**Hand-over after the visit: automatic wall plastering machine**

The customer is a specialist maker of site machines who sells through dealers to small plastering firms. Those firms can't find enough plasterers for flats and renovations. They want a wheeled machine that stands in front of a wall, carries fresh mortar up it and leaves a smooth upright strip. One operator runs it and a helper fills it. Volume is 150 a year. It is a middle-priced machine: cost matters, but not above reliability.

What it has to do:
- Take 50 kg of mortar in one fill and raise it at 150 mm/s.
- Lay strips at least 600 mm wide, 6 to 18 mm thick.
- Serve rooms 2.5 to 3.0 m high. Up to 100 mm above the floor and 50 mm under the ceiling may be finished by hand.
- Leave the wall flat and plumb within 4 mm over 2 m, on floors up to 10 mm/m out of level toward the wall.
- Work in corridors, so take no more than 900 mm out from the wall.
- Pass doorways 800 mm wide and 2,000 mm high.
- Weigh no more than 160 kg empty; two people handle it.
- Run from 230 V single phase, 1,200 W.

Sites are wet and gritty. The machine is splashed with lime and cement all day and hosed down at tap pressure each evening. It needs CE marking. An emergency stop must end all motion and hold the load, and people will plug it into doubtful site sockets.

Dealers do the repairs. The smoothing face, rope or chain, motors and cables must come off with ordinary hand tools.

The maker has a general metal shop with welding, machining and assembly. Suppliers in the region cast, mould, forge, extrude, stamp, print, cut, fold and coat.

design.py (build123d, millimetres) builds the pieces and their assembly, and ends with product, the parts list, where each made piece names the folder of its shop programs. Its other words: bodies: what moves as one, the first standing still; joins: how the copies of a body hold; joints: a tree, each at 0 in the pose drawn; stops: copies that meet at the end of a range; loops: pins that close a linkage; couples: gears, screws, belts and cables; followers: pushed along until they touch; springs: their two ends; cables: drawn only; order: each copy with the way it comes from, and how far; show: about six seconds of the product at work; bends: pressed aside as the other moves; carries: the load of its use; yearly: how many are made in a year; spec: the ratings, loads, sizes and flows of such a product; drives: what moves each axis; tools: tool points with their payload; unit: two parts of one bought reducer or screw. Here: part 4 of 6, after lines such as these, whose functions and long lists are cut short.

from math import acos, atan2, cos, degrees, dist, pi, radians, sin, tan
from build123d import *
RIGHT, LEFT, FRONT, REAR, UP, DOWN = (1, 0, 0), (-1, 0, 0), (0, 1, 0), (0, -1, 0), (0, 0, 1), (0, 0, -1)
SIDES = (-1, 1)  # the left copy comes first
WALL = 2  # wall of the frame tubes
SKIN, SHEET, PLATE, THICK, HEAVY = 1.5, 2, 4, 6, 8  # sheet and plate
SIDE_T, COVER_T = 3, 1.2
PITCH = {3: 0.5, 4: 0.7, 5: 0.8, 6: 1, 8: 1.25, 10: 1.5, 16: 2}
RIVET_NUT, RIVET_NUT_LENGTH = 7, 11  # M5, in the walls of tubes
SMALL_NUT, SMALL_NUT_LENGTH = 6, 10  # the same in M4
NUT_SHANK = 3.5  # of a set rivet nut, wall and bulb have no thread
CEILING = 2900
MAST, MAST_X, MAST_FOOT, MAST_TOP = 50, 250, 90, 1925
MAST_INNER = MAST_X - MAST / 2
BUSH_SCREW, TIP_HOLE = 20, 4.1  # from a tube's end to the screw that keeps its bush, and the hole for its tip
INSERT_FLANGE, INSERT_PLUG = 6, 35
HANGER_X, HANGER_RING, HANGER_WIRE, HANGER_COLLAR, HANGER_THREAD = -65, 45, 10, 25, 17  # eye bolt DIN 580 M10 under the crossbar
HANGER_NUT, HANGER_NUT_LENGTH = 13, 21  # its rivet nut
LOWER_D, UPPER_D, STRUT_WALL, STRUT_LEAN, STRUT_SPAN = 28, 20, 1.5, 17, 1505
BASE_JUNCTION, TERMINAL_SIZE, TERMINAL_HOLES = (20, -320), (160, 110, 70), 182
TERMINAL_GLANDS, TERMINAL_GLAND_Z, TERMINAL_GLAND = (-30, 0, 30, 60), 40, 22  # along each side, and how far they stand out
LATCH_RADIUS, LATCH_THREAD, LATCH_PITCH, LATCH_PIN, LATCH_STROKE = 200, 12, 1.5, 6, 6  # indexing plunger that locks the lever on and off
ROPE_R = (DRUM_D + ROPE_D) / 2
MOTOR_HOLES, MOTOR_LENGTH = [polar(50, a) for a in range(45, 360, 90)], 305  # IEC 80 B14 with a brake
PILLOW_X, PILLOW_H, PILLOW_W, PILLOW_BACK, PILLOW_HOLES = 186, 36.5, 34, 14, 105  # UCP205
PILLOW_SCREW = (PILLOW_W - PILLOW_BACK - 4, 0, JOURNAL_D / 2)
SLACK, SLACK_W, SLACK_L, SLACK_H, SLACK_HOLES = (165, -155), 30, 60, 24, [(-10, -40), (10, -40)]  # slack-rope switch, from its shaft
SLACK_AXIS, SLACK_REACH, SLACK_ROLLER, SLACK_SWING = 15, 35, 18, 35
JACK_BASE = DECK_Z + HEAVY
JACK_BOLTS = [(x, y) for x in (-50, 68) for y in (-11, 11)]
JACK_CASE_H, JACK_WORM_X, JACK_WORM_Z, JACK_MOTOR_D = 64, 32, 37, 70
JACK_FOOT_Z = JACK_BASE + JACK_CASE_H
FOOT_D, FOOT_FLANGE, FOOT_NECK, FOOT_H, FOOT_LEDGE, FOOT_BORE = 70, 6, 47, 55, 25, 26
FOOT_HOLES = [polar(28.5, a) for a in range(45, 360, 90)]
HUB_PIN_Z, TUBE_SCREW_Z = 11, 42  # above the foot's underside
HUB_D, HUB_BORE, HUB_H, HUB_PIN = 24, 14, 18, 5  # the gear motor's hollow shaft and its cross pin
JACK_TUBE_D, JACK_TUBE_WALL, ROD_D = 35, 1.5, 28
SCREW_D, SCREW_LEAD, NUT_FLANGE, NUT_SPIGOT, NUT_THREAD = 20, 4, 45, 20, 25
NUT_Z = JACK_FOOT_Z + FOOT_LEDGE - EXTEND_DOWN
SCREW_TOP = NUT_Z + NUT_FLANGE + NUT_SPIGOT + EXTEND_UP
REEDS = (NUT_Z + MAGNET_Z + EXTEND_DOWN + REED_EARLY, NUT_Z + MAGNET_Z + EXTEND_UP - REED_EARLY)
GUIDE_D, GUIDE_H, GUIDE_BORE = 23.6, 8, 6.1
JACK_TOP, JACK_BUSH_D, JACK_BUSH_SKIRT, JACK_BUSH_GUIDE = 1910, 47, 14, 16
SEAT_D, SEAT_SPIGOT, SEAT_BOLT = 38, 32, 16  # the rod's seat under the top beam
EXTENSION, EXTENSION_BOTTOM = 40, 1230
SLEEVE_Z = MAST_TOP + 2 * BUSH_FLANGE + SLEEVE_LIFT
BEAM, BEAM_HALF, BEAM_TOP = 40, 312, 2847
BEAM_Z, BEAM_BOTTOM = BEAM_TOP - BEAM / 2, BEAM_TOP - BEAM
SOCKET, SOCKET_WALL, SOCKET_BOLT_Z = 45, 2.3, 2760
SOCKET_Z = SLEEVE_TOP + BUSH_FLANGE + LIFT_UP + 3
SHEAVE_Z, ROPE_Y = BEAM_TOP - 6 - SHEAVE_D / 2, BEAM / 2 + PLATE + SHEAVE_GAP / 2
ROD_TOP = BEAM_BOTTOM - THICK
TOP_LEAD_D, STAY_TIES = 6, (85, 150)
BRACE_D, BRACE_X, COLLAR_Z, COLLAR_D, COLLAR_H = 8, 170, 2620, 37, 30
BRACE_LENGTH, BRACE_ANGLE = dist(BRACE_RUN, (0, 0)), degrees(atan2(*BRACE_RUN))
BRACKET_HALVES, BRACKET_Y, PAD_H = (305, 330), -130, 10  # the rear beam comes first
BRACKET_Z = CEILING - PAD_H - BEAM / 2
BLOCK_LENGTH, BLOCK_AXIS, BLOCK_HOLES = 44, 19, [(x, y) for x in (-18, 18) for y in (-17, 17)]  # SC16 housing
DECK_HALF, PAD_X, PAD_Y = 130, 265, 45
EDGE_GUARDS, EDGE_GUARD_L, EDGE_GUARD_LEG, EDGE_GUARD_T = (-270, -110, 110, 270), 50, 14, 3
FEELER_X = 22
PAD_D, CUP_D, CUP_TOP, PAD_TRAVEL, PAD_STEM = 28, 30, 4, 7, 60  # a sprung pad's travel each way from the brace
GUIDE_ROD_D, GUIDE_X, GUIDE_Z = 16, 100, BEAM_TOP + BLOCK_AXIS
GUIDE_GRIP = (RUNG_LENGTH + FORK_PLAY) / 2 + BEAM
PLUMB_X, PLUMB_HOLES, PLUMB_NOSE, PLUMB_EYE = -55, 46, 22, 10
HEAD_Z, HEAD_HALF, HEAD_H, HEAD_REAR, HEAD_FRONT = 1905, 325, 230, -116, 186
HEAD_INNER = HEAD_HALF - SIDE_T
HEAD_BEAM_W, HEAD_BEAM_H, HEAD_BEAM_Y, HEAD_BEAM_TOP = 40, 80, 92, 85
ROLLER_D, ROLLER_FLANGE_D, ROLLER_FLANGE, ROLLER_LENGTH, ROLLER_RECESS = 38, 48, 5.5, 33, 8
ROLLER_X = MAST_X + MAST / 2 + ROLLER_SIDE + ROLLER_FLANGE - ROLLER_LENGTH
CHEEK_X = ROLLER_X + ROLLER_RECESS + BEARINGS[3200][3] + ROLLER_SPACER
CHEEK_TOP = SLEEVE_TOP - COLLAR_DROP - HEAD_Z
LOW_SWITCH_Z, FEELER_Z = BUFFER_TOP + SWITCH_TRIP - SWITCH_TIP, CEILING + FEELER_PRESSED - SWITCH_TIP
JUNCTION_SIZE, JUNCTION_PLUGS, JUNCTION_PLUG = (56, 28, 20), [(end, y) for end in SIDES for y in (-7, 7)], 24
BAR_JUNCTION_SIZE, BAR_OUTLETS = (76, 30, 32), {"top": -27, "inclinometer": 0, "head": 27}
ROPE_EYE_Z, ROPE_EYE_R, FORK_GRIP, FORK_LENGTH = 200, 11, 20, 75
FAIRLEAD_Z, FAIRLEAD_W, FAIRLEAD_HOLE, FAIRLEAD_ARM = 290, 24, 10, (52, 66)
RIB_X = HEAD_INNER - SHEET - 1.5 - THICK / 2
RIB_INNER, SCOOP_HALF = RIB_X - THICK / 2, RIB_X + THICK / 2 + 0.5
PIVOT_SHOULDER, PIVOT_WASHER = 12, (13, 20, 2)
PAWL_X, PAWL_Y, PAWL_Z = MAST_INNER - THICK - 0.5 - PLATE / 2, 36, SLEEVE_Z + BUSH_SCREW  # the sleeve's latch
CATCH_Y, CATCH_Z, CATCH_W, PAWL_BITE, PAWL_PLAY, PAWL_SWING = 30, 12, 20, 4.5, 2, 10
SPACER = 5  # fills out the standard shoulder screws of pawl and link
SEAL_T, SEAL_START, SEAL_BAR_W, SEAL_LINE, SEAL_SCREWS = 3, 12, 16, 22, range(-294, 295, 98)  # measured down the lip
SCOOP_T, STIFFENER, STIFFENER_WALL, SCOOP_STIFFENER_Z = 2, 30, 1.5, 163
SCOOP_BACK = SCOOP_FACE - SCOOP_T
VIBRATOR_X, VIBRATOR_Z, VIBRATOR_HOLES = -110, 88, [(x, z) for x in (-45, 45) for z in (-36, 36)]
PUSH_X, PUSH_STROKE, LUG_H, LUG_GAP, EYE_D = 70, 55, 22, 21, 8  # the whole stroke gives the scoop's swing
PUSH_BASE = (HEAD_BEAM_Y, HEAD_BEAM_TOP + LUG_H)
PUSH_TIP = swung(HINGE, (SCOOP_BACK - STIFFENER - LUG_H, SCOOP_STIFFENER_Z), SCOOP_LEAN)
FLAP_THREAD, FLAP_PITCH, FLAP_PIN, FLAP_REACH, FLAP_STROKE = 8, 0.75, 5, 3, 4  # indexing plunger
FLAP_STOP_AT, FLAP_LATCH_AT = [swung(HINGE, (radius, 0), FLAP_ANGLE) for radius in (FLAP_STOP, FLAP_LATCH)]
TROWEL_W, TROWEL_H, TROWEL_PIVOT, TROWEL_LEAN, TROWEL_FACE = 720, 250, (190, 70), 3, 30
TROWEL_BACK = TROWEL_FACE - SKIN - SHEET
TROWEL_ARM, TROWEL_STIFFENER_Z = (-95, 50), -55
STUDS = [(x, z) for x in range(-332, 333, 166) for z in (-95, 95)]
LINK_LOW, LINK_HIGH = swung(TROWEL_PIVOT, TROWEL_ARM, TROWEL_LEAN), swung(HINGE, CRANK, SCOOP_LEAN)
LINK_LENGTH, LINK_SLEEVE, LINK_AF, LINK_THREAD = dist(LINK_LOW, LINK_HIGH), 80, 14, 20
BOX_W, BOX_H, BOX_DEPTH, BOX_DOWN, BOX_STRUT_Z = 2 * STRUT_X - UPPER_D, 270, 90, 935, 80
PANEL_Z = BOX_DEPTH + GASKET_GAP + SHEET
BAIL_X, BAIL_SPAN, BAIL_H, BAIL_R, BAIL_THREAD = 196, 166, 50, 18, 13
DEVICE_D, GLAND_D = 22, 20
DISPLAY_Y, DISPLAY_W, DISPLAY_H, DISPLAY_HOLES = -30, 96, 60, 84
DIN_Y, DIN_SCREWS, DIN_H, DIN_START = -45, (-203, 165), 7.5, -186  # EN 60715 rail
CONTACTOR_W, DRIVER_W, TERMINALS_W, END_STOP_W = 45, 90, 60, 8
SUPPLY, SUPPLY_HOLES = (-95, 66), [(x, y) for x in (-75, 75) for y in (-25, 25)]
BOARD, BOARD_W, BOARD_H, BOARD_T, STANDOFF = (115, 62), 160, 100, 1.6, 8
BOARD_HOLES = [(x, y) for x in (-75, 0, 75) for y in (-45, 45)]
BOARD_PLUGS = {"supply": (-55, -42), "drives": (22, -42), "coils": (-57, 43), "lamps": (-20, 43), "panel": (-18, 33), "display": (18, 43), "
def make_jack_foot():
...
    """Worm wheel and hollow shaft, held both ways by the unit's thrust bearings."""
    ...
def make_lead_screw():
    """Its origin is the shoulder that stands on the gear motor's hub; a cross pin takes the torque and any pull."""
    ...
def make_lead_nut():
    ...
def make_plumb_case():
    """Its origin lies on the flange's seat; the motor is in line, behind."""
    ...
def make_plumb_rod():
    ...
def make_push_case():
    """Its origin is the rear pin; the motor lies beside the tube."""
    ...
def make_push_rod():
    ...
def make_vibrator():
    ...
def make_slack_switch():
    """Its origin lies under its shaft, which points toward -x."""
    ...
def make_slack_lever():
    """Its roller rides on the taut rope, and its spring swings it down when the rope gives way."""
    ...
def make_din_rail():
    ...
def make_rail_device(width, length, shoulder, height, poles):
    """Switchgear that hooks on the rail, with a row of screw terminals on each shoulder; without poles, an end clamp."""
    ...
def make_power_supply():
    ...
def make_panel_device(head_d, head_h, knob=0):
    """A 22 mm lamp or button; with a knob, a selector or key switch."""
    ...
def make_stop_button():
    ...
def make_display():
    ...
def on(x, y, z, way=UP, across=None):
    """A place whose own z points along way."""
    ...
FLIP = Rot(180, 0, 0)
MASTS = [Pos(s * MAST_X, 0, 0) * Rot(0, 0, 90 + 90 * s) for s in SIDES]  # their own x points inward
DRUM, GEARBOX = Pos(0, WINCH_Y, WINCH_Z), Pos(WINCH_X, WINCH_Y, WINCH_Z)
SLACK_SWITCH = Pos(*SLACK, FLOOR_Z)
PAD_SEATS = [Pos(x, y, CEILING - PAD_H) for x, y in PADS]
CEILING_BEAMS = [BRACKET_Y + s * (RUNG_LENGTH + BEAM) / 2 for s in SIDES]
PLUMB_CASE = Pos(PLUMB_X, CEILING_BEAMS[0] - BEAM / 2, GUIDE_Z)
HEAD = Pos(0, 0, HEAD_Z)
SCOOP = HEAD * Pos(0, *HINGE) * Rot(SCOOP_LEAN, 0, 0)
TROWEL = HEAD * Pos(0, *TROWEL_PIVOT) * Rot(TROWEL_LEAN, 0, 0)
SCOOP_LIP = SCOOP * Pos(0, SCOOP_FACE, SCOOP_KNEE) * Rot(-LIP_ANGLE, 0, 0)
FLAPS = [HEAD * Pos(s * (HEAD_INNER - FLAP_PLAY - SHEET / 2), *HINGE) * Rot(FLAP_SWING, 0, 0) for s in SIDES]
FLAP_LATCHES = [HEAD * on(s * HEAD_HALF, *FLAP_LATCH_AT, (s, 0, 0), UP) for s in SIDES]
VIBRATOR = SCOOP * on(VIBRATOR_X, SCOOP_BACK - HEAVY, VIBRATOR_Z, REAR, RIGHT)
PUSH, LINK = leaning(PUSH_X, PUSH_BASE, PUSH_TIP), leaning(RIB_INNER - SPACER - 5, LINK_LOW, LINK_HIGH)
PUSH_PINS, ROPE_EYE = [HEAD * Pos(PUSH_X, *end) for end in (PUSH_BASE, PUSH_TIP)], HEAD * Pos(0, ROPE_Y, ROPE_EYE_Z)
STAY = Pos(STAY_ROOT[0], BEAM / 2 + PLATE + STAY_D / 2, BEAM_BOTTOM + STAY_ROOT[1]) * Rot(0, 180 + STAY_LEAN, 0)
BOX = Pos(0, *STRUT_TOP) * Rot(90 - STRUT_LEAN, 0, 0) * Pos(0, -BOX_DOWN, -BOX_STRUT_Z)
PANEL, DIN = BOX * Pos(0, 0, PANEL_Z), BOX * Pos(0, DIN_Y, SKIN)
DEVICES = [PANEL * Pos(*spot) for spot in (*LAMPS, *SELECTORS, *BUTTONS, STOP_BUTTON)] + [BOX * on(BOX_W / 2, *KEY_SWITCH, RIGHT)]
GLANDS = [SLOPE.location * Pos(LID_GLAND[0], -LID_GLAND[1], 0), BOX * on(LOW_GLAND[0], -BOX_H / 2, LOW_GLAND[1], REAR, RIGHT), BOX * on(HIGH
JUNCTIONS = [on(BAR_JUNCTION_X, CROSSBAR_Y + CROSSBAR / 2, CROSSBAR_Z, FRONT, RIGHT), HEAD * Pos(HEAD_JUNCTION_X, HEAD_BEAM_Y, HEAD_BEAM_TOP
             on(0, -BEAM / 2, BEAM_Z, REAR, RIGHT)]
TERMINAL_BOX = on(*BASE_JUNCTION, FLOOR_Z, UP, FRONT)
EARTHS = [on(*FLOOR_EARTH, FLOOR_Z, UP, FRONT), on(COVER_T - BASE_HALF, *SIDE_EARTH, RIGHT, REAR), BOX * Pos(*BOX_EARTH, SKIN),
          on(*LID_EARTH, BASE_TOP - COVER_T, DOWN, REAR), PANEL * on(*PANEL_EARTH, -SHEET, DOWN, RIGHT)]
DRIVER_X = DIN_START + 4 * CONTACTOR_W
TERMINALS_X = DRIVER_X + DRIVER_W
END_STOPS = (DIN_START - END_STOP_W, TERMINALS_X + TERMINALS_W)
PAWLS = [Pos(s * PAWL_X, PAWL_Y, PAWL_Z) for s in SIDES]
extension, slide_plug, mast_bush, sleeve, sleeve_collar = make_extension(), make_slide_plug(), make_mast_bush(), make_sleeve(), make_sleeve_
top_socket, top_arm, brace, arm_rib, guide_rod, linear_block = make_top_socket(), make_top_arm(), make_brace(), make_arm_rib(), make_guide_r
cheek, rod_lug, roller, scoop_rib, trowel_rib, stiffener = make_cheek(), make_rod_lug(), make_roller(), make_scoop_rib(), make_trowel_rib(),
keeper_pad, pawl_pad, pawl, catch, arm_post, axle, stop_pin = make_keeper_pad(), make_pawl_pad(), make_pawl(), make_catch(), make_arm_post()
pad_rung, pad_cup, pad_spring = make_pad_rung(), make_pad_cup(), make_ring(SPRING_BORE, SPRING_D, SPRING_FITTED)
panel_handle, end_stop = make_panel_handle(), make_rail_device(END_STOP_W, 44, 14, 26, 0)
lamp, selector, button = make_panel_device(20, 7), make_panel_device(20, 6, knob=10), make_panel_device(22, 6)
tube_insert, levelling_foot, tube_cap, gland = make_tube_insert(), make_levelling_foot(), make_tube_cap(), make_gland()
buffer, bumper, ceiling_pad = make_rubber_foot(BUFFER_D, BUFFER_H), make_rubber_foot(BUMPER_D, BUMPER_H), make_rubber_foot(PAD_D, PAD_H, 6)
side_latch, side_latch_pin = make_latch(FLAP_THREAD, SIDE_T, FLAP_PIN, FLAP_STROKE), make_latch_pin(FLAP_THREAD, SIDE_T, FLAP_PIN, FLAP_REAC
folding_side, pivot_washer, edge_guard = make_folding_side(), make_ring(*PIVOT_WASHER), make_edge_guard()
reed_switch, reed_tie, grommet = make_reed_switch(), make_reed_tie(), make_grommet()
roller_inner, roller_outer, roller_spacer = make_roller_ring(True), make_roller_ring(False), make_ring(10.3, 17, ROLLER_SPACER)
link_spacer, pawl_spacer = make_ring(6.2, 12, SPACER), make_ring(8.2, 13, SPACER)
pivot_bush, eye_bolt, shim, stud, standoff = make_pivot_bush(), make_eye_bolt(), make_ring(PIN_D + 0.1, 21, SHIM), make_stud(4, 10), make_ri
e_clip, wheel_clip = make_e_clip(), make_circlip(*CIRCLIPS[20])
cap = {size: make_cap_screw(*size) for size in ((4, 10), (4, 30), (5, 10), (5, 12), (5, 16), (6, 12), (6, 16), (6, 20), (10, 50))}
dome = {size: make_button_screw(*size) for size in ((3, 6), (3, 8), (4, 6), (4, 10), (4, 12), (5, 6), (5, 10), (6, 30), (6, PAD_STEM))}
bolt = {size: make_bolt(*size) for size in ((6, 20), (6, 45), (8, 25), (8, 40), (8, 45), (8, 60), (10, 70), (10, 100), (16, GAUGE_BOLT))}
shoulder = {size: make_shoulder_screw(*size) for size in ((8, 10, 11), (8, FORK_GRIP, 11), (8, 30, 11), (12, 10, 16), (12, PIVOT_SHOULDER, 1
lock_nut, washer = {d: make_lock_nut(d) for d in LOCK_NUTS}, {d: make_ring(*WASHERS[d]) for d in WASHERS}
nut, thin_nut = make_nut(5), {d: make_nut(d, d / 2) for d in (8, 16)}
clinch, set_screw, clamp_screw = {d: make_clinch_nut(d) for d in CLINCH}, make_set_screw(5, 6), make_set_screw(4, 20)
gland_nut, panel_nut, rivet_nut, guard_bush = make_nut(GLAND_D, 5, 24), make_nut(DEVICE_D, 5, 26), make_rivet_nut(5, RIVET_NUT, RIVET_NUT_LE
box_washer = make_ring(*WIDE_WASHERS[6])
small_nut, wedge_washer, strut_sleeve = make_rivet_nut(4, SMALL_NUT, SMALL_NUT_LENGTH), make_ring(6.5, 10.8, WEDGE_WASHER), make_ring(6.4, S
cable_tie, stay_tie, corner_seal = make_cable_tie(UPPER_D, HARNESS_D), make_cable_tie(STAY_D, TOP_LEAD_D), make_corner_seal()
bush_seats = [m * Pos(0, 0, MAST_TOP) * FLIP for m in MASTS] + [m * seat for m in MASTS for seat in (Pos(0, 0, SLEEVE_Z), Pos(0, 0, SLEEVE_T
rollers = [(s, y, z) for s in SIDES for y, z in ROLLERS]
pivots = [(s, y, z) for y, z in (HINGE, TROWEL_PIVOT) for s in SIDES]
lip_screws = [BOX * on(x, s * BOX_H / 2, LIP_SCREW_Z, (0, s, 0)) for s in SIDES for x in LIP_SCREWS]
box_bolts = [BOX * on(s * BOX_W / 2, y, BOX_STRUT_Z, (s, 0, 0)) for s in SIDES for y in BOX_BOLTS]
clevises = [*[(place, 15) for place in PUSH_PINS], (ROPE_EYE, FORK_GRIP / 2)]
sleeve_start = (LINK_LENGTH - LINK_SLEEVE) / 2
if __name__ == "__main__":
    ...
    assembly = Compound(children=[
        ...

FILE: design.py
        SLACK_SWITCH * make_slack_switch(),  # Slack switch-1
        SLACK_SWITCH * Pos(0, 0, SLACK_AXIS) * make_slack_lever(),  # Slack lever-1
        *[SLACK_SWITCH * Pos(x, y, SLACK_H) * cap[4, 30] for x, y in SLACK_HOLES],  # Switch screw

        Pos(0, 0, JACK_BASE) * make_jack_motor(),  # Jack motor-1
        Pos(0, 0, JACK_BASE) * make_jack_output(),  # Jack output-1
        *[Pos(x, y, JACK_BASE + 7) * wedge_washer for x, y in JACK_BOLTS],  # Wedge washer
        *[Pos(x, y, JACK_BASE + 7 + WEDGE_WASHER) * cap[6, 16] for x, y in JACK_BOLTS],  # Jack screw
        Pos(0, 0, JACK_FOOT_Z) * make_jack_foot(),  # Jack foot-1
        *[Pos(x, y, JACK_FOOT_Z + FOOT_FLANGE) * cap[5, 16] for x, y in FOOT_HOLES],  # Foot screw
        Pos(0, 0, JACK_FOOT_Z + HUB_H) * make_lead_screw(),  # Lead screw-1
        Pos(0, 0, NUT_Z) * make_lead_nut(),  # Lead nut-1
        on(0, -HUB_D / 2, JACK_FOOT_Z + HUB_PIN_Z, FRONT) * make_dowel(HUB_PIN, HUB_D),  # Hub pin-1
        *[on(s * (JACK_TUBE_D / 2 + 6), 0, JACK_FOOT_Z + TUBE_SCREW_Z, (s, 0, 0)) * set_screw for s in SIDES],  # Set screw
        DRUM * Pos(PILLOW_X, 0, 6) * Pos(*PILLOW_SCREW) * set_screw,  # Set screw-3
        Pos(0, 0, SCREW_TOP) * make_screw_guide(),  # Screw guide-1
        Pos(0, 0, SCREW_TOP + GUIDE_H) * cap[6, 20],  # Guide screw-1
        Pos(0, 0, NUT_Z + NUT_FLANGE) * make_jack_rod(),  # Jack rod-1
        Pos(0, 0, JACK_FOOT_Z + FOOT_LEDGE) * make_jack_tube(),  # Jack tube-1
        Pos(0, 0, JACK_TOP) * make_jack_bush(),  # Jack bush-1
        on(JACK_BUSH_D / 2, 0, JACK_TOP - JACK_BUSH_SKIRT / 2, RIGHT) * dome[3, 8],  # Keeper screw-1
        *[Pos(0, 0, z) * reed_switch for z in REEDS],  # Reed switch
        *[Pos(0, 0, z) * reed_tie for z in REEDS],  # Reed tie

        *[m * Pos(0, 0, EXTENSION_BOTTOM) * extension for m in MASTS],  # Extension
        *[m * Pos(0, 0, EXTENSION_BOTTOM) * slide_plug for m in MASTS],  # Slide plug
        *[m * Pos(0, 0, SLEEVE_Z) * sleeve for m in MASTS],  # Sleeve
        MASTS[0] * Pos(0, 0, HEAD_Z + CHEEK_TOP + PLATE) * FLIP * sleeve_collar,  # Sleeve collar-1
        MASTS[1] * Pos(0, 0, HEAD_Z + CHEEK_TOP) * sleeve_collar,  # Sleeve collar-2
        *[seat * mast_bush for seat in bush_seats],  # Mast bush
        *[bush_seats[k] * on(MAST / 2, 0, BUSH_SCREW, RIGHT, FRONT) * keeper_pad for k in (0, 1, 3, 5)],  # Keeper pad
        *[Pos(s * (MAST_INNER - THICK / 2), 0, PAWL_Z) * pawl_pad for s in SIDES],  # Pawl pad
        *[place * pawl for place in PAWLS],  # Pawl
        *[on(s * (MAST_INNER - THICK - 10), PAWL_Y, PAWL_Z, (s, 0, 0)) * pawl_spacer for s in SIDES],  # Pawl spacer
        *[on(s * (MAST_INNER - THICK - 10), PAWL_Y, PAWL_Z, (-s, 0, 0)) * shoulder[8, 10, 11] for s in SIDES],  # Pawl screw
        *[bush_seats[k] * on(MAST / 2 + THICK, 0, BUSH_SCREW, RIGHT) * cap[4, 10] for k in (2, 4)],  # Pawl stop screw
        *[bush_seats[k] * on(MAST / 2 + THICK, 0, BUSH_SCREW, RIGHT) * dome[4, 10] for k in (0, 1, 3, 5)],  # Bush screw
        *[m * on(EXTENSION / 2, 0, EXTENSION_BOTTOM + BUSH_SCREW, RIGHT) * dome[4, 10] for m in MASTS],  # Bush screw
        Pos(0, 0, BEAM_Z) * make_top_beam(),  # Top beam-1
        *[m * Pos(0, 0, SOCKET_Z) * top_socket for m in MASTS],  # Top socket
        *[Pos(0, 0, BEAM_TOP - PLATE / 2) * Rot(0, a, 0) * top_arm for a in (180, 0)],  # Top arm
        *[Pos(s * GUIDE_X, -BEAM / 2, BEAM_TOP - PLATE) * arm_rib for s in SIDES],  # Arm rib
        Pos(0, BEAM / 2, BEAM_BOTTOM) * make_stay_lug(),  # Stay lug-1
        STAY * make_stay(),  # Stay-1
        *[STAY * Pos(0, 0, z) * Rot(0, 0, 90) * stay_tie for z in STAY_TIES],  # Stay tie
        Pos(ROPE_R, BEAM / 2, SHEAVE_Z) * make_sheave_plate(),  # Sheave plate-1
        Pos(ROPE_R, BEAM / 2, SHEAVE_Z) * make_sheave_hood(),  # Sheave hood-1
        Pos(0, 0, COLLAR_Z - COLLAR_H / 2) * make_brace_collar(),  # Brace collar-1
        *[Rot(0, 0, a) * Pos(COLLAR_D / 2, 0, COLLAR_Z) * Rot(0, BRACE_ANGLE, 0) * brace for a in (180, 0)],  # Brace
        *[m * on(-SOCKET / 2, 0, SOCKET_BOLT_Z, LEFT) * bolt[8, 60] for m in MASTS],  # Top bolt
        Pos(0, 0, ROD_TOP) * make_rod_seat(),  # Rod seat-1
        on(-ROD_D / 2, 0, ROD_TOP - SEAT_BOLT, LEFT) * bolt[8, 40],  # Rod bolt-1
        *[m * on(SOCKET / 2, 0, SOCKET_BOLT_Z, RIGHT) * lock_nut[8] for m in MASTS],  # Top nut
        on(ROD_D / 2, 0, ROD_TOP - SEAT_BOLT, RIGHT) * lock_nut[8],  # Top nut-3
        *[on(s * BEAM_HALF, 0, BEAM_Z, (s, 0, 0), UP) * tube_cap for s in SIDES],  # Tube cap
        *[Pos(s * GUIDE_X, BRACKET_Y, BEAM_TOP) * linear_block for s in SIDES],  # Linear block
        *[on(s * GUIDE_X + x, BRACKET_Y + y, BEAM_TOP - PLATE, DOWN) * cap[5, 12] for s in SIDES for x, y in BLOCK_HOLES],  # Block screw

        Pos(0, CEILING_BEAMS[0], BRACKET_Z) * make_rear_ceiling_beam(),  # Rear ceiling beam-1
        Pos(0, CEILING_BEAMS[1], BRACKET_Z) * make_front_ceiling_beam(),  # Front ceiling beam-1
        *[Pos(s * PAD_X, BRACKET_Y, BRACKET_Z) * pad_rung for s in SIDES],  # Pad rung
        Pos(FEELER_X + PLATE / 2, BRACKET_Y, FEELER_Z) * make_feeler_tab(),  # Feeler tab-1
        Pos(0, BRACKET_Y, CEILING - PAD_H) * make_deck(),  # Deck-1
        *[on(s * half, y, BRACKET_Z, (s, 0, 0), UP) * tube_cap for s in SIDES for half, y in zip(BRACKET_HALVES, CEILING_BEAMS)],  # Tube cap
        *[Pos(x, CEILING_BEAMS[0] - BEAM / 2, CEILING - PAD_H) * edge_guard for x in EDGE_GUARDS],  # Edge guard
        *[PLUMB_CASE * on(s * PLUMB_HOLES / 2, 0, 0, FRONT) * rivet_nut for s in SIDES],  # Rivet nut
        *[seat * Pos(0, 0, WALL - BEAM) * pad_spring for seat in PAD_SEATS],  # Pad spring
        *[seat * pad_cup for seat in PAD_SEATS],  # Pad cup
        *[seat * ceiling_pad for seat in PAD_SEATS],  # Ceiling pad
        *[seat * Pos(0, 0, 4) * dome[6, PAD_STEM] for seat in PAD_SEATS],  # Pad screw
        *[seat * on(0, 0, -BEAM - PAD_TRAVEL, DOWN, FRONT) * lock_nut[6] for seat in PAD_SEATS],  # Pad nut
        *[on(s * GUIDE_X, BRACKET_Y, GUIDE_Z, FRONT) * guide_rod for s in SIDES],  # Guide rod
        *[on(s * GUIDE_X, BRACKET_Y + end * GUIDE_GRIP, GUIDE_Z, (0, end, 0), DOWN) * e_clip for s in SIDES for end in SIDES],  # Rod clip
        PLUMB_CASE * make_plumb_case(),  # Plumb actuator-1
        Pos(PLUMB_X, BRACKET_Y, GUIDE_Z) * make_plumb_rod(),  # Plumb rod-1
        *[PLUMB_CASE * on(s * PLUMB_HOLES / 2, -5, 0, REAR) * cap[5, 16] for s in SIDES],  # Plumb screw
        Pos(PLUMB_X, BRACKET_Y, BEAM_TOP) * make_ring(8.4, 25, BLOCK_AXIS - PLUMB_EYE / 2),  # Eye spacer-1
        Pos(PLUMB_X, BRACKET_Y, GUIDE_Z + PLUMB_EYE / 2) * bolt[8, 45],  # Plumb bolt-1
        on(PLUMB_X, BRACKET_Y, BEAM_TOP - PLATE, DOWN) * make_ring(*WIDE_WASHERS[8]),  # Wide washer-1
        on(PLUMB_X, BRACKET_Y, BEAM_TOP - PLATE - 2, DOWN) * lock_nut[8],  # Top nut-4

        HEAD * Pos(0, HEAD_BEAM_Y, HEAD_BEAM_TOP - HEAD_BEAM_H / 2) * make_head_beam(),  # Head beam-1
        *[HEAD * Pos(s * (CHEEK_X + THICK / 2), 0, 0) * cheek for s in SIDES],  # Cheek
        HEAD * Pos(-HEAD_HALF, 0, 0) * make_left_side_plate(),  # Left side plate-1
        HEAD * Pos(HEAD_HALF, 0, 0) * make_right_side_plate(),  # Right side plate-1
        HEAD * make_rope_lug(),  # Rope lug-1
        HEAD * Pos(0, 0, FAIRLEAD_Z) * make_fairlead(),  # Fairlead-1
        *[HEAD * Pos(PUSH_X + s * (LUG_GAP + PLATE) / 2, HEAD_BEAM_Y, HEAD_BEAM_TOP) * rod_lug for s in SIDES],  # Rod lug
        *[SCOOP * Pos(PUSH_X + s * (LUG_GAP + PLATE) / 2, SCOOP_BACK - STIFFENER, SCOOP_STIFFENER_Z) * Rot(90, 0, 0) * rod_lug for s in SIDES],  # Rod lug
        *[HEAD * Pos(s * PAWL_X, 0, CATCH_Z) * catch for s in SIDES],  # Catch
        *[HEAD * on(s * CHEEK_X, y, z, (-s, 0, 0)) * roller_spacer for s, y, z in rollers],  # Roller spacer
        *[HEAD * on(s * ROLLER_X, y, z, (s, 0, 0)) * roller for s, y, z in rollers],  # Roller
        *[HEAD * on(s * (ROLLER_X + ROLLER_RECESS), y, z, (s, 0, 0)) * roller_outer for s, y, z in rollers],  # Roller outer ring
        *[HEAD * on(s * (ROLLER_X + ROLLER_RECESS), y, z, (s, 0, 0)) * roller_inner for s, y, z in rollers],  # Roller inner ring
        *[HEAD * on(s * (ROLLER_X + ROLLER_RECESS), y, z, (-s, 0, 0)) * cap[10, 50] for s, y, z in rollers],  # Roller screw
        *[HEAD * on(s * (CHEEK_X + THICK), y, z, (s, 0, 0)) * lock_nut[10] for s, y, z in rollers],  # Roller nut
        ROPE_EYE * make_rope_fork(),  # Rope fork-1
        ROPE_EYE * on(-FORK_GRIP / 2, 0, 0, LEFT) * shoulder[8, FORK_GRIP, 11],  # Fork screw-1
        SCOOP * make_scoop(),  # Scoop-1
        *[SCOOP * Pos(s * RIB_X, 0, 0) * scoop_rib for s in SIDES],  # Scoop rib
        SCOOP * Pos(0, SCOOP_BACK - STIFFENER / 2, SCOOP_STIFFENER_Z) * stiffener,  # Stiffener-1
        VIBRATOR * Pos(0, 0, -HEAVY) * make_vibrator_pad(),  # Vibrator pad-1
        VIBRATOR * make_vibrator(),  # Vibrator-1
        *[VIBRATOR * Pos(x, y, 7) * wedge_washer for x, y in VIBRATOR_HOLES],  # Wedge washer
        *[VIBRATOR * Pos(x, y, 7 + WEDGE_WASHER) * cap[6, 16] for x, y in VIBRATOR_HOLES],  # Vibrator screw
        SCOOP_LIP * make_trowel_seal(),  # Trowel seal-1
        SCOOP_LIP * on(0, SEAL_T, -SEAL_LINE, FRONT, RIGHT) * make_seal_bar(),  # Seal bar-1
        *[SCOOP_LIP * on(x, -SCOOP_T, -SEAL_LINE, REAR) * clinch[4] for x in SEAL_SCREWS],  # Seal nut
        *[SCOOP_LIP * on(x, SEAL_T + SHEET, -SEAL_LINE, FRONT) * dome[4, 10] for x in SEAL_SCREWS],  # Seal screw
        *[place * folding_side for place in FLAPS],  # Folding side
        *[HEAD * on(s * HEAD_HALF, *FLAP_STOP_AT, (s, 0, 0)) * dome[5, 6] for s in SIDES],  # Side stop screw
        *[place * side_latch for place in FLAP_LATCHES],  # Side latch
        *[place * side_latch_pin for place in FLAP_LATCHES],  # Side latch pin
        TROWEL * make_trowel_back(),  # Trowel back-1
        TROWEL * make_trowel_blade(),  # Trowel blade-1
        *[TROWEL * Pos(s * RIB_X, 0, 0) * trowel_rib for s in SIDES],  # Trowel rib
        TROWEL * Pos(0, TROWEL_BACK - STIFFENER / 2, TROWEL_STIFFENER_Z) * stiffener,  # Stiffener-2
        *[TROWEL * on(x, TROWEL_FACE, z, REAR) * stud for x, z in STUDS],  # Blade stud
        *[TROWEL * on(x, TROWEL_BACK, z, REAR) * lock_nut[4] for x, z in STUDS],  # Blade nut
        *[HEAD * on(s * (RIB_X + THICK / 2), y, z, (s, 0, 0)) * pivot_bush for s, y, z in pivots],  # Pivot bush
        *[HEAD * on(s * HEAD_INNER, *TROWEL_PIVOT, (-s, 0, 0)) * pivot_washer for s in SIDES],  # Pivot washer
        *[HEAD * on(s * (HEAD_INNER - PIVOT_SHOULDER), y, z, (-s, 0, 0)) * shoulder[12, PIVOT_SHOULDER, 16] for s, y, z in pivots],  # Head pivot screw
        *[HEAD * on(s * HEAD_HALF, y, z, (s, 0, 0), UP) * lock_nut[10] for s, y, z in pivots],  # Pivot nut
        PUSH * make_push_case(),  # Scoop actuator-1
        PUSH * Pos(0, 0, dist(PUSH_BASE, PUSH_TIP)) * make_push_rod(),  # Scoop rod-1
        *[place * on(-15, 0, 0, LEFT) * shoulder[8, 30, 11] for place in PUSH_PINS],  # Clevis screw
        *[place * on(x, 0, 0, RIGHT) * washer[6] for place, x in clevises],  # Clevis washer
        *[place * on(x + WASHERS[6][2], 0, 0, RIGHT) * lock_nut[6] for place, x in clevises],  # Clevis nut
        LINK * Pos(0, 0, sleeve_start) * Rot(0, 0, 30) * make_link_sleeve(),  # Link sleeve-1
        *[LINK * end * eye_bolt for end in (Pos(0, 0, 0), Pos(0, 0, LINK_LENGTH) * FLIP)],  # Eye bolt
        *[LINK * Pos(0, 0, z) * Rot(0, 0, 30) * thin_nut[8] for z in (sleeve_start - 4, sleeve_start + LINK_SLEEVE)],  # Link nut
        *[HEAD * on(RIB_INNER, y, z, LEFT) * link_spacer for y, z in (LINK_LOW, LINK_HIGH)],  # Link spacer
        *[HEAD * on(RIB_INNER - SPACER - 10, y, z, LEFT) * shoulder[8, 10, 11] for y, z in (LINK_LOW, LINK_HIGH)],  # Link screw

        BOX * make_control_tray(),  # Control tray-1
        *[BOX * Pos(x * BOX_W / 2, y * BOX_H / 2, 0) * Rot(0, 0, 90 * k) * corner_seal for k, (x, y) in enumerate(((-1, -1), (1, -1), (1, 1), (-1, 1)))],  # Corner seal
        PANEL * make_control_panel(),  # Control panel-1
        PANEL * Pos(0, 0, -SHEET) * make_gasket(),  # Gasket-1
        *[place * Pos(0, 0, -SKIN) * FLIP * clinch[6] for place in box_bolts],  # Box nut
        *[place * strut_sleeve for place in box_bolts],  # Strut sleeve
        *[place * Pos(0, 0, UPPER_D) * box_washer for place in box_bolts],  # Box washer
        *[place * Pos(0, 0, UPPER_D + WIDE_WASHERS[6][2]) * dome[6, 30] for place in box_bolts],  # Box screw
        *[place * Pos(0, 0, -SKIN) * FLIP * clinch[5] for place in lip_screws],  # Lip nut
        *[place * Pos(0, 0, SHEET) * dome[5, 10] for place in lip_screws],  # Lip screw
        *[PANEL * Pos(s * BAIL_X, 0, 0) * panel_handle for s in SIDES],  # Panel handle
        *[PANEL * on(s * BAIL_X, end * BAIL_SPAN / 2, -SHEET, DOWN) * cap[6, 12] for s in SIDES for end in SIDES],  # Handle screw
        *[place * lamp for place in DEVICES[:4]],  # Lamp
        *[place * selector for place in DEVICES[4:7]],  # Selector
        *[place * button for place in DEVICES[7:9]],  # Push button
        DEVICES[10] * make_panel_device(20, 8, knob=18),  # Key switch-1
        DEVICES[9] * make_stop_button(),  # Stop button-1
        *[place * Pos(0, 0, -SHEET) * FLIP * panel_nut for place in DEVICES[:10]],  # Panel nut
        DEVICES[10] * Pos(0, 0, -SKIN) * FLIP * panel_nut,  # Panel nut-11
        PANEL * Pos(0, DISPLAY_Y, 0) * make_display(),  # Display-1
        *[PANEL * on(s * DISPLAY_HOLES / 2, DISPLAY_Y, -SHEET, DOWN) * dome[3, 6] for s in SIDES],  # Display screw
        *[place * gland for place in GLANDS],  # Gland
        *[place * Pos(0, 0, -sheet) * FLIP * gland_nut for place, sheet in zip(GLANDS, (COVER_T, SKIN, SKIN))],  # Gland nut
        DIN * make_din_rail(),  # DIN rail-1
        DIN * Pos(DIN_START, 0, 0) * make_rail_device(2 * CONTACTOR_W, 58, 42, 57, 10),  # Contactor-1
        DIN * Pos(DIN_START + 2 * CONTACTOR_W, 0, 0) * make_rail_device(2 * CONTACTOR_W, 58, 42, 57, 10),  # Reversing contactor-1
        DIN * Pos(DRIVER_X, 0, 0) * make_rail_device(DRIVER_W, 58, 42, 57, 10),  # Jack driver-1
        DIN * Pos(TERMINALS_X, 0, 0) * make_rail_device(TERMINALS_W, 56, 32, 40, 10),  # Terminal strip-1
        *[DIN * Pos(x, 0, 0) * end_stop for x in END_STOPS],  # End stop
        *[DIN * Pos(x + END_STOP_W / 2, 0, 21) * clamp_screw for x in END_STOPS],  # Clamp screw
        *[BOX * on(x, DIN_Y, 0, DOWN) * dome[5, 10] for x in DIN_SCREWS],  # Rail screw
        *[DIN * Pos(x, 0, 1) * nut for x in DIN_SCREWS],  # Rail nut
        BOX * Pos(*SUPPLY, SKIN) * make_power_supply(),  # Power supply-1
        *[BOX * on(SUPPLY[0] + x, SUPPLY[1] + y, 0, DOWN) * dome[4, 6] for x, y in SUPPLY_HOLES],  # Supply screw
        BOX * Pos(*BOARD, STANDOFF) * make_control_board(),  # Control board-1
        *[BOX * Pos(BOARD[0] + x, BOARD[1] + y, 0) * standoff for x, y in BOARD_HOLES],  # Standoff
        *[BOX * Pos(BOARD[0] + x, BOARD[1] + y, STANDOFF + BOARD_T) * dome[3, 6] for x, y in BOARD_HOLES],  # Board screw
    ])


# ---------------------------------------------------------------- the product

TEAL, BRIGHT, BLACK = "#0a7f9e paint", "stainless steel", "black plastic"
STEEL, COVER, STAINLESS, ACETAL = "mild steel S235", "steel DC01", "stainless steel 304", "acetal (POM)"


def made(material, finish, *names):
    return {name: {"folder": name.lower().replace(" ", "_"), "material": material, "finish": finish} for name in names}


def standard(size, *names):
    return {name: {"bought": size} for name in names}


def unit(sold_as, finish, material, grams, *threads):
    return {"bought": sold_as, "finish": finish, "material": material, "grams": grams, "threads": list(threads)}


def thread(male, d, start, end, pitch=None):
    return {"male": male, "d": d, "pitch": pitch or PITCH[d], "from": start, "to": end}


def shoulder_screw(d, shoulder, length, grams):
    size = SHOULDER_HEADS[d][3]
    return unit(f"shoulder screw {d} x {shoulder}, M{size} x {length}", "blackened steel", "steel", grams, thread(True, size, (0, 0, -shoulder), (0, 0, -shoulder - length)))


def panel_device(sold_as, finish, grams):
    return unit(sold_as, finish, "PA6", grams, thread(True, DEVICE_D, (0, 0, 0), (0, 0, -14), 1))


def named(name, *numbers):
    return [f"{name}-{n}" for n in numbers or (1,)]


def span(name, first, last):
    return named(name, *range(first, last + 1))


def joined(how, copy, *others):
    return [[copy, other, how] for other in others]


def point(place, x=0, y=0, z=0):
    return tuple((place * Pos(x, y, z)).position)


def facing(place, way):
    return tuple(Vector(point(place, *way)) - place.position)


def put(copies, way=UP, travel=60, **more):
    return {"put": [copies] if isinstance(copies, str) else copies, "from": way, "travel": travel, **more}


def first(*copies):
    return {"put": list(copies)}


def built(name, way, travel, *steps):
    """A group that is built aside and then put in."""
    return [{"group": name, "steps": flat(steps)}, put("@" + name, way, travel)]


def flat(steps):
    return [one for step in steps for one in (flat(step) if isinstance(step, list) else [step])]


def hinge(name, on_body, moves, at, axis=RIGHT, **more):
    return {"name": name, "type": "hinge", "on": on_body, "moves": moves, "at": at, "axis": axis, **more}


def slide(name, on_body, moves, at, axis, low, high, **more):
    return {"name": name, "type": "slide", "on": on_body, "moves": moves, "at": at, "axis": axis, "range": [low, high], **more}


def run(body, *through, place=Location()):
    """Points of a cable on one body, each with its heading, in the coordinates of place."""
    return [[body, point(place, *spot), facing(place, tuple(Vector(way).normalized()))] for spot, way in through]


def cable(d, finish, *runs):
    return {"d": d, "finish": finish, "through": [spot for one in runs for spot in one]}


def wire(d, finish, *through):
    """A lead inside the control box, in the box's own coordinates."""
    return cable(d, finish, run("frame", *through, place=BOX))


def bridge(d, finish, x0, x1, row, z, bow):
    """A lead between two terminals of one row of the switchgear, which bows out from it."""
    y0, y1 = [DIN_Y + row * (28 if x > TERMINALS_X else 29) for x in (x0, x1)]
    out, along = (0, row, 0), (x1 - x0, 0, 0)
    y, turn = DIN_Y + row * bow, min(12, abs(x1 - x0) / 2 - 1) * (1 if x1 > x0 else -1)
    return wire(d, finish, ((x0, y0, z), out), ((x0 + turn, y, z), along), ((x1 - turn, y, z), along), ((x1, y1, z), (0, -row, 0)))


def lug(k):
    return run("frame", (LUG_END, RIGHT), place=EARTHS[k - 1] * Pos(0, 0, LOCK_WASHER))


def gland_end(side, k, way=1):
    """A lead's end at a gland in the terminal box's left (-1) or right (1) side; way is -1 if it starts there."""
    return run("frame", ((TERMINAL_GLANDS[k], -side * (TERMINAL_SIZE[1] / 2 + TERMINAL_GLAND), TERMINAL_GLAND_Z), (0, side * way, 0)), place=TERMINAL_BOX)


def bar_outlet(name, way=1):
    """A lead's end at one of the plugs under the crossbar's box."""
    _, width, height = BAR_JUNCTION_SIZE
    return run("frame", ((BAR_OUTLETS[name], width / 2 + JUNCTION_PLUG, height / 2), (0, -way, 0)), place=JUNCTIONS[0])


def socket(box, k, way=1):
    """A lead's end at a plug of the box on the head (1) or the top beam (2); plugs 0 and 1 are at its left end."""
    (end, y), (length, _, height) = JUNCTION_PLUGS[k], JUNCTION_SIZE
    return run({1: "head", 2: "extension"}[box], ((end * (length / 2 + JUNCTION_PLUG), y, height / 2), (-end * way, 0, 0)), place=JUNCTIONS[box])


def plug(name):
    """The mouth of one of the board's sockets."""
    return BOARD[0] + BOARD_PLUGS[name][0], BOARD[1] + BOARD_PLUGS[name][1], STANDOFF + BOARD_T + 7


def panel_lead(spot, name):
    """A lead from the back of a lamp, switch or display to its socket."""
    x, y, _ = plug(name)
    along = (x - spot[0], y - spot[1], 0)
    if spot[1] > 0:
        ahead = Vector(along).normalized() * 9
        return wire(2.5, SHEATH, ((*spot, PANEL_Z - 36), DOWN), ((spot[0] + ahead.X, spot[1] + ahead.Y, 46), along), ((x - ahead.X, y - ahead.Y, 44), along), ((x, y, 35), DOWN), (plug(name), DOWN))
    if spot[1] > DIN_Y:
        return wire(2.5, SHEATH, ((spot[0], spot[1] + 24, PANEL_Z - 10), FRONT), (((x + spot[0]) / 2, 30, 48), along), (plug(name), DOWN))
    return wire(2.5, SHEATH, ((spot[0], spot[1] + 10, PANEL_Z - 30), FRONT), ((spot[0], -66, 72), FRONT), ((spot[0], -12, 72), FRONT), (((x + spot[0]) / 2, 32, 46), along), (plug(name), DOWN))


HANDS = {1: "left", 2: "right"}
OUTWARD, INWARD = {1: LEFT, 2: RIGHT}, {1: RIGHT, 2: LEFT}
WINCH_GEARBOX = "worm gearbox with torque limiter NMRVL063, set to slip at 125 N m, 60:1, hollow shaft 25, for IEC 80 B14"
WINCH_MOTOR = "brake motor IEC 80 B14, single phase 230 V 750 W 1400 rpm, IP55, reversible, with capacitor, thermal cut-out and a spring-applied brake switched on its DC side by a current relay"
JACK_MOTOR = "worm gear motor 24 V 250 W, 10:1, 300 rpm, 6 N m, hollow shaft on thrust bearings for 10 kN, spring-applied brake, IP65"
LEAD_SCREW = "lead screw Tr20x4 with a bronze nut that carries a ring magnet, ends machined"
PLUMB_ACTUATOR = "tubular linear actuator 24 V 2 A, 1500 N, stroke 100, end switches"
SCOOP_ACTUATOR = "linear actuator 24 V 2 A, 1500 N, self-locking, rated to hold 1500 N unpowered, stroke 55, end switches, IP65"
WHEEL, PILLOW = "barrow wheel 340 x 66, foam tyre on a five-spoke hub", "pillow block bearing UCP205"
LIMIT_SWITCH = "limit switch with a sealed telescopic plunger, trips at 2 of 35 mm, two contacts, 24 V 3 A, IP67"
SLACK_ROPE = "slack-rope switch with a sprung roller lever, 15 N at the roller, two contacts, 24 V 3 A, IP67"
LATCH, ROLLER_BEARING = "indexing plunger with spring and knob, M12 x 1.5, pin 6, stroke 6", "sealed double-row ball bearing 3200-2RS, 10 x 30 x 14"
SIDE_LATCH = "mini indexing plunger with spring and knob, M8 x 0.75, pin 5, stroke 4"

PIECES = {
    **made(STAINLESS, BRIGHT, "Mast", "Foot beam", "Buffer arm", "Jack plate", "Sheave cheek", "Crossbar", "Crossbar lug", "Tube stay", "Rope guard", "Sensor pad", "Lower strut",
           "Lever handle", "Jack tube", "Jack rod", "Extension", "Sleeve", "Sleeve collar", "Trowel blade", "Link sleeve", "Panel handle", "Frame sleeve",
           "Keeper pad", "Pawl pad", "Pawl", "Arm post", "Rope keeper", "Upper strut", "Strut collar", "Seal bar"),
    **made(STEEL, TEAL, "Chassis rail", "Front tube", "Rear tube", "Floor plate", "Rod seat", "Axle", "Brake boss", "Stop pin", "Brake shoe", "Bearing stool",
           "Top beam", "Top socket", "Top arm", "Sheave plate", "Sheave hood", "Brace", "Brace collar", "Front ceiling beam", "Rear ceiling beam", "Arm rib", "Deck",
           "Head beam", "Cheek", "Left side plate", "Right side plate", "Rope lug", "Rod lug", "Scoop", "Scoop rib", "Stiffener", "Vibrator pad", "Trowel back", "Trowel rib",
           "Catch", "Control panel", "Pad rung", "Feeler tab", "Stay lug", "Stay", "Fairlead", "Folding side"),
    **made(COVER, TEAL, "Left base side", "Right base side", "Base front", "Base rear", "Base lid", "Control tray", "Motor hood"),
    **made("structural steel S355", TEAL, "Strut post", "Brake lever"),
    **made("structural steel S355", "zinc steel", "Drum shaft"),
    **made(STEEL, "zinc steel", "Drum flange", "Drum barrel", "Pad cup"),
    **made("steel C45", "zinc steel", "Sheave", "Sheave pin"),
    **made("hardened shaft steel", "chrome", "Guide rod"),
    **made("aluminium 6061-T6", "aluminium", "Jack foot"),
    **made("phosphor bronze", "bronze", "Screw guide"),
    **made(ACETAL, "white plastic", "Mast bush", "Slide plug", "Roller"),
    **made(ACETAL, BLACK, "Jack bush"),
    **made("FR4", "green plastic", "Control board"),
    **standard("BEARING 6204", "Wheel inner ring", "Wheel outer ring"),
    **standard("BEARING 6202", "Sheave inner ring", "Sheave outer ring"),
    **standard("ISO4762 M4x10", "Pawl stop screw"),
    **standard("ISO4762 M4x30", "Switch screw"),
    **standard("ISO4762 M5x10", "Sensor screw"),
    **standard("ISO4762 M5x12", "Block screw"),
    **standard("ISO4762 M5x16", "Foot screw", "Buffer screw", "Plumb screw"),
    **standard("ISO4762 M6x12", "Handle screw"),
    **standard("ISO4762 M6x16", "Jack screw", "Vibrator screw"),
    **standard("ISO4762 M6x20", "Guide screw"),
    **standard("ISO4762 M10x50", "Roller screw"),
    **standard("ISO7380 M3x6", "Display screw", "Board screw"),
    **standard("ISO7380 M4x6", "Supply screw"),
    **standard("ISO7380 M4x12", "Junction screw", "Clip screw"),
    **standard("ISO7380 M4x10", "Inlet screw", "Bush screw", "Seal screw"),
    **standard("ISO7380 M5x6", "Side stop screw"),
    **standard("ISO7380 M5x10", "Cover screw", "Lever screw", "Lip screw", "Rail screw"),
    **standard("ISO7380 M6x30", "Box screw"),
    **standard("ISO7380 M6x60", "Pad screw"),
    **standard("ISO2338 5x24", "Hub pin"),
    **standard("ISO7380 M3x8", "Keeper screw"),
    **standard("ISO4026 M4x20", "Clamp screw"),
    **standard("ISO4026 M5x6", "Set screw"),
    **standard("ISO4017 M6x20", "Motor bolt"),
    **standard("ISO4017 M6x45", "Collar bolt"),
    **standard("ISO4017 M8x25", "Gearbox bolt", "Strut bolt"),
    **standard("ISO4017 M8x40", "Rod bolt"),
    **standard("ISO4017 M8x45", "Plumb bolt"),
    **standard("ISO4017 M8x60", "Top bolt"),
    **standard("ISO4017 M10x70", "Pillow bolt"),
    **standard("ISO4017 M10x100", "Frame bolt"),
    **standard("ISO4017 M16x100", "Gauge bolt"),
    **standard("ISO4032 M5", "Rail nut", "Earth nut"),
    **standard("ISO4035 M8", "Link nut"),
    **standard("ISO4035 M16", "Jam nut"),
    **standard("ISO10511 M4", "Blade nut"),
    **standard("ISO7040 M6", "Clevis nut", "Pad nut"),
    **standard("ISO7040 M8", "Gearbox nut", "Top nut", "Strut nut"),
    **standard("ISO7040 M10", "Frame nut", "Pillow nut", "Roller nut", "Pivot nut"),
    **standard("DIN315 M6", "Collar nut"),
    **standard("ISO7089 M6", "Clevis washer"),
    **standard("ISO7089 M8", "Strut washer"),
    **standard("ISO7089 M10", "Frame washer"),
    **standard("DIN6799 12", "Pin clip", "Rod clip"),
    **standard("CLINCH M4", "Inlet nut", "Seal nut"),
    **standard("CLINCH M5", "Cover nut", "Lip nut"),
    **standard("CLINCH M6", "Box nut"),
    **standard("STANDOFF M3x8", "Standoff"),
    **standard("STUD M4x10", "Blade stud"),
    **standard("STUD M5x12", "Earth stud"),
    "Fork screw": shoulder_screw(8, FORK_GRIP, 11, 15),
    "Pivot screw": shoulder_screw(12, 10, 16, 34),
    "Head pivot screw": shoulder_screw(12, PIVOT_SHOULDER, 16, 36),
    "Clevis screw": shoulder_screw(8, 30, 11, 19),
    "Link screw": shoulder_screw(8, 10, 11, 11),
    "Pawl screw": shoulder_screw(8, 10, 11, 11),
    "Link spacer": unit("spacer sleeve 6.2 x 12 x 5", "zinc steel", "steel", 3),
    "Pawl spacer": unit("spacer sleeve 8.2 x 13 x 5", BRIGHT, "stainless steel", 3),
    "Roller spacer": unit("spacer sleeve 10.3 x 17 x 13", "zinc steel", "steel", 15),
    "Roller inner ring": unit(ROLLER_BEARING, "steel", "steel", 22),
    "Roller outer ring": unit(ROLLER_BEARING, "steel", "steel", 30),
    "Pad spring": unit("die spring ISO 10243, extra light, 25 x 12.5, free length 51, 27 N/mm, stroke 25", "#8fc78f paint", "spring steel", 40),
    "Latch": unit(LATCH, "blackened steel", "steel", 22, thread(True, LATCH_THREAD, (0, 0, 0), (0, 0, -THICK), LATCH_PITCH)),
    "Latch pin": unit(LATCH, BLACK, "steel", 16),
    "Side latch": unit(SIDE_LATCH, "blackened steel", "steel", 7, thread(True, FLAP_THREAD, (0, 0, 0), (0, 0, -SIDE_T), FLAP_PITCH)),
    "Side latch pin": unit(SIDE_LATCH, BLACK, "steel", 7),
    "Pivot washer": unit("washer ISO 7092 13 x 20 x 2", "zinc steel", "steel", 3),
    "Pivot bush": unit("flanged plain bearing bush 12 x 14 x 9", BLACK, "PA6", 1),
    "Sheave shim": unit("shim washer DIN 988 15 x 21 x 1", "steel", "steel", 1),
    "Rivet nut": unit("knurled rivet nut M5 with a flush head", "zinc steel", "steel", 1.5, thread(False, 5, (0, 0, NUT_SHANK), (0, 0, RIVET_NUT_LENGTH))),
    "Small rivet nut": unit("knurled rivet nut M4 with a flush head", "zinc steel", "steel", 1, thread(False, 4, (0, 0, NUT_SHANK), (0, 0, SMALL_NUT_LENGTH))),
    "Hanger nut": unit("knurled rivet nut M10 with a flush head", BRIGHT, "stainless steel", 9, thread(False, 10, (0, 0, NUT_SHANK), (0, 0, HANGER_NUT_LENGTH))),
    "Hanger eye": unit("eye bolt DIN 580 M10", BRIGHT, "stainless steel", 100, thread(True, 10, (0, 0, 0), (0, 0, HANGER_THREAD))),
    "Cable grip": unit("cable support grip with a hook, for 6 to 8 mm cable", BRIGHT, "stainless steel", 25),
    "Wedge washer": unit("wedge-locking washer pair M6", "zinc steel", "steel", 0.7),
    "Box washer": unit("washer ISO 7093 6.4 x 18 x 1.6", "zinc steel", "steel", 3),
    "Wide washer": unit("washer ISO 7093 8.4 x 24 x 2", "zinc steel", "steel", 6),
    "Strut sleeve": unit("spacer sleeve 6.4 x 10 x 20", BRIGHT, "stainless steel", 7),
    "Cord clip": unit("cord grip, P-clip for 5 mm cable", BLACK, "PA6", 1),
    "Cable tie": unit("stainless steel cable tie 4.6 x 150", BRIGHT, "stainless steel", 2),
    "Stay tie": unit("coated stainless steel cable tie 4.6 x 100", "black paint", "stainless steel", 1),
    "Edge guard": unit("self-adhesive rubber edge guard 14 x 14 x 3, 50 long", "black rubber", "rubber", 4),
    "Gasket": unit("self-adhesive foam sealing tape, closed-cell EPDM 10 x 5", "black rubber", "foam", 10),
    "Trowel seal": unit("lipped wiper strip 34 x 3, EPDM 60 Shore A, cut to 638 and punched", "black rubber", "rubber", 80),
    "Corner seal": unit("bead of neutral silicone sealant", "#9a9da3 rubber", "silicone", 2),
    "Lock washer": unit("serrated lock washer DIN 6798 A 5.3", "zinc steel", "spring steel", 0.25),
    "Earth lug": unit("ring cable lug M5 for 2.5 mm2", "tin", "copper", 1.6),
    "Guard bush": unit("ribbed tube end bush 27 x 1.5, bore 16", BLACK, "PA6", 4),
    "Eye spacer": unit("spacer sleeve 8.4 x 25 x 14", "zinc steel", "steel", 48),
    "Wheel circlip": {**unit("circlip DIN 471 20 x 1.2", "blackened steel", "spring steel", 1.3), "flexible": True},
    "Shaft circlip": {**unit("circlip DIN 471 25 x 1.2", "blackened steel", "spring steel", 1.9), "flexible": True},
    "Drum key": unit("parallel key DIN 6885 A 8 x 7 x 60", "steel", "steel", 25),
    "Eye bolt": unit("eye bolt DIN 444 M8 x 40", BRIGHT, "stainless steel", 26, thread(True, 8, (0, 0, 18), (0, 0, 40))),
    "Rope fork": unit("swage fork for 4 mm wire rope, pin 8", BRIGHT, "stainless steel", 65),
    "Rope coil": unit("galvanised wire rope 4 mm 6x19, breaking load 9.4 kN, with a screw-on end stop", "zinc steel", "steel", 220),
    "Tube insert": unit("ribbed, threaded tube insert 50 x 50 x 2, M16", BLACK, "PA6", 110, thread(False, 16, (0, 0, INSERT_FLANGE), (0, 0, -INSERT_PLUG))),
    "Tube cap": unit("ribbed tube cap 40 x 40", "#0a7f9e plastic", "LDPE", 8),
    "Levelling foot": unit("levelling foot 50, M16 x 125", "zinc steel", "steel", 330, thread(True, 16, (0, 0, 24), (0, 0, 150))),
    "Buffer": unit("rubber buffer 40 x 50 with steel washer", "black rubber", "rubber", 60),
    "Bumper": unit("rubber buffer 30 x 22 with steel washer", "black rubber", "rubber", 17),
    "Ceiling pad": unit("rubber foot 28 x 10 with steel washer", "black rubber", "rubber", 8),
    "Grommet": unit("rubber grommet 12 x 6", "black rubber", "rubber", 1),
    "Gland": unit("cable gland M20 x 1.5", "#c8ccd0 plastic", "PA6", 10, thread(True, GLAND_D, (0, 0, 0), (0, 0, -9), 1.5)),
    "Gland nut": unit("gland lock nut M20 x 1.5", "#c8ccd0 plastic", "PA6", 2, thread(False, GLAND_D, (0, 0, 0), (0, 0, 5), 1.5)),
    "Wheel hub": unit(WHEEL, "#f0709c plastic", "PP", 800),
    "Tyre": unit(WHEEL, "#9a9da3 rubber", "rubber", 1500),
    "Lever grip": unit("push-on handle grip 12 x 130 with a flange", "#dcb48c plastic", "TPE", 50),
    "Gear case": unit(WINCH_GEARBOX, "#8d9cab paint", "aluminium", 3900),
    "Worm wheel": unit(WINCH_GEARBOX, "bronze", "bronze", 2100),
    "Worm": unit(WINCH_GEARBOX, "steel", "steel", 600),
    "Winch motor": unit(WINCH_MOTOR, "#4a6a8c paint", "aluminium", 9500, *[thread(False, 6, (x, 0, z), (x, 14, z)) for x, z in MOTOR_HOLES]),
    "Winch rotor": unit(WINCH_MOTOR, "steel", "steel", 3500),
    "Pillow block": unit(PILLOW, "#2f5a44 paint", "cast iron", 620),
    "Pillow insert": unit(PILLOW, "steel", "steel", 180, thread(False, 5, PILLOW_SCREW, (PILLOW_SCREW[0], 0, 17))),
    "Jack motor": unit(JACK_MOTOR, "dark grey paint", "aluminium", 2800, *[thread(False, 5, (x, y, JACK_CASE_H), (x, y, JACK_CASE_H - 12)) for x, y in FOOT_HOLES]),
    "Jack output": unit(JACK_MOTOR, "steel", "steel", 400),
    "Lead screw": unit(LEAD_SCREW, "steel", "steel", 1780, thread(False, 6, (0, 0, SCREW_TOP - JACK_FOOT_Z - HUB_H), (0, 0, SCREW_TOP - JACK_FOOT_Z - HUB_H - 15))),
    "Lead nut": unit(LEAD_SCREW, "bronze", "bronze", 230, thread(True, NUT_THREAD, (0, 0, NUT_FLANGE), (0, 0, NUT_FLANGE + NUT_SPIGOT), 1)),
    "Linear block": unit("linear plain bearing block SC16 with a graphite-plugged bronze bush and wipers, 25 kN static", "aluminium", "aluminium", 240, *[thread(False, 5, (x, y, 0), (x, y, 12)) for x, y in BLOCK_HOLES]),
    "Plumb actuator": unit(PLUMB_ACTUATOR, "chrome", "stainless steel", 650),
    "Plumb rod": unit(PLUMB_ACTUATOR, "chrome", "stainless steel", 160),
    "Scoop actuator": unit(SCOOP_ACTUATOR, "dark grey paint", "aluminium", 850),
    "Scoop rod": unit(SCOOP_ACTUATOR, "aluminium", "aluminium", 120),
    "Vibrator": unit("vibration motor 24 V 60 W, IP65", "#5a6670 paint", "aluminium", 1600),
    "Limit switch": unit(LIMIT_SWITCH, "#9aa4aa paint", "zinc", 110),
    "Switch plunger": unit(LIMIT_SWITCH, BRIGHT, "stainless steel", 10),
    "Slack switch": unit(SLACK_ROPE, "#9aa4aa paint", "zinc", 130),
    "Slack lever": unit(SLACK_ROPE, BRIGHT, "stainless steel", 40),
    "Reed switch": unit("reed switch for round cylinders, normally closed, 24 V 0.5 A, IP67", BLACK, "PA6", 20),
    "Reed tie": unit("cable tie 4.8 x 160", BLACK, "PA6", 1),
    "Inclinometer": unit("inclinometer 24 V, 0.02 degree, analogue output, IP67", BLACK, "ABS", 240),
    "Terminal box": unit("junction box 160 x 110 x 70 with 20 terminals 16 A and eight glands, IP65", "#c8ccd0 plastic", "ABS V0", 480),

    "Crossbar box": unit("potted distributor 76 x 30 x 32, wired to order, with a keyed 19-pole M23 socket (8 A a contact), three M12 sockets (4-pole A-coded, 4 A; 4-pole T-coded, 12 A; "
                         "8-pole Y-coded, four power contacts of 6 A and four for signals) and their screw-locked plugs, 24 V, IP67", BLACK, "ABS V0", 270),
    "Junction box": unit("potted distributor 56 x 28 x 20, wired to order, with four M12 sockets (three 4-pole A-coded, 4 A; one 8-pole Y-coded, four power contacts of 6 A and four for signals) "
                         "and their screw-locked plugs, 24 V, IP67", BLACK, "ABS V0", 90),
    "Mains inlet": unit("mains inlet IEC 60320 C20 with plug lock and sealing kit, 250 V 16 A, IP54", BLACK, "PA6 V0", 25),
    "DIN rail": unit("DIN rail 35 x 7.5 x 388", "zinc steel", "steel", 133),
    "Breaker": unit("residual-current circuit breaker with overcurrent trip, 2 poles, 230 V C10, 30 mA, in a flush housing with a lockable window, IP65", "#c8ccd0 plastic", "PA6 V0", 340),
    "Contactor": unit("pair of mini contactors, each 3 poles and 1 normally closed mirror auxiliary, 20 A, coils 24 V 3 W, with a link set that puts poles and auxiliaries in series and coils in parallel", "#50555c plastic", "PA6 V0", 460),
    "Reversing contactor": unit("reversing pair of mini contactors with mechanical interlock, each 3 poles and 1 normally closed auxiliary, 20 A, coils 24 V 3 W", "#50555c plastic", "PA6 V0", 460),
    "Jack driver": unit("reversing DC motor controller for DIN rail, 24 V 15 A, with soft start, current trip, an inhibit input for each direction and brake output", "#3c7a4c plastic", "PA6 V0", 200),
    "Terminal strip": unit("rail terminal strip, 10 triple-deck ways 24 A, with earth and fuse terminals", "#8a8f96 plastic", "PA6 V0", 150),
    "End stop": unit("rail end clamp", "aluminium", "aluminium", 14, thread(False, 4, (END_STOP_W / 2, 0, DIN_H), (END_STOP_W / 2, 0, DIN_H + 26))),
    "Power supply": unit("enclosed power supply 230 V to 24 V 350 W", "aluminium", "aluminium", 760, *[thread(False, 4, (x, y, 0), (x, y, 6)) for x, y in SUPPLY_HOLES]),
    "Display": unit("serial panel display 5 V, 96 x 60, sealed front", "#101c28 plastic", "ABS V0", 80, *[thread(False, 3, (s * DISPLAY_HOLES / 2, 0, 0), (s * DISPLAY_HOLES / 2, 0, 5.5)) for s in SIDES]),
    "Lamp": panel_device("pilot lamp 22 mm, 24 V", "#a8b8c0 plastic", 18),
    "Selector": panel_device("three-position selector switch 22 mm, spring return, 24 V 3 A", "#c8ccd0 plastic", 30),
    "Push button": panel_device("push button 22 mm, 24 V 3 A", "#a8b8c0 plastic", 25),
    "Key switch": panel_device("key switch 22 mm, 24 V 3 A", "chrome", 45),
    "Stop button": panel_device("emergency stop button 22 mm, latching, 24 V 6 A", "red plastic", 50),
    "Panel nut": unit("panel nut M22 x 1", BLACK, "PA6", 2, thread(False, DEVICE_D, (0, 0, 0), (0, 0, 5), 1)),
}

BODIES = {
    "frame": ["Foot beam-1"],
    **{f"{hand} wheel": [f"Wheel hub-{k}", f"Tyre-{k}", *span("Wheel outer ring", 2 * k - 1, 2 * k)] for k, hand in HANDS.items()},
    **{f"{hand} brake": [f"Brake lever-{k}", f"Brake shoe-{k}", f"Lever handle-{k}", f"Pivot bush-{k}", f"Latch-{k}", *span("Lever screw", 2 * k - 1, 2 * k)] + ["Lever grip-1"] * (k - 1)
       for k, hand in HANDS.items()},
    **{f"{hand} latch": [f"Latch pin-{k}"] for k, hand in HANDS.items()},
    "drum": ["Drum shaft-1", "Drum barrel-1", "Drum flange-1", "Drum flange-2", "Rope coil-1", "Drum key-1", "Shaft circlip-1", "Worm wheel-1", "Pillow insert-1", "Set screw-3"],
    "winch rotor": ["Winch rotor-1", "Worm-1"],
    "lower sheave": ["Sheave-1", *named("Sheave outer ring", 1, 2)],
    "upper sheave": ["Sheave-2", *named("Sheave outer ring", 3, 4)],
    "jack spindle": ["Lead screw-1", "Jack output-1", "Hub pin-1", "Screw guide-1", "Guide screw-1"],
    "extension": ["Top beam-1", "Jack rod-1", "Lead nut-1", "Sheave plate-1", "Sheave hood-1", "Brace collar-1", "Sheave pin-2", "Pin clip-2", "Limit switch-2", "Plumb rod-1",
                  "Eye spacer-1", "Plumb bolt-1", "Wide washer-1", "Rod seat-1", "Rod bolt-1", "Junction box-2", *named("Junction screw", 7, 8), "Stay lug-1", "Stay-1",
                  *named("Top bolt", 1, 2), *named("Small rivet nut", 3, 4, 9, 10), *named("Bumper", 3, 4), *named("Buffer screw", 5, 6), *named("Rivet nut", 5, 6),
                  *span("Top nut", 1, 4), *span("Block screw", 1, 8), *named("Bush screw", 5, 6),
                  *[copy for name in ("Extension", "Slide plug", "Top socket", "Brace", "Tube cap", "Linear block", "Top arm", "Arm rib", "Stay tie") for copy in named(name, 1, 2)],
                  *[copy for name in ("Sheave inner ring", "Sheave shim", "Switch screw") for copy in named(name, 3, 4)]],
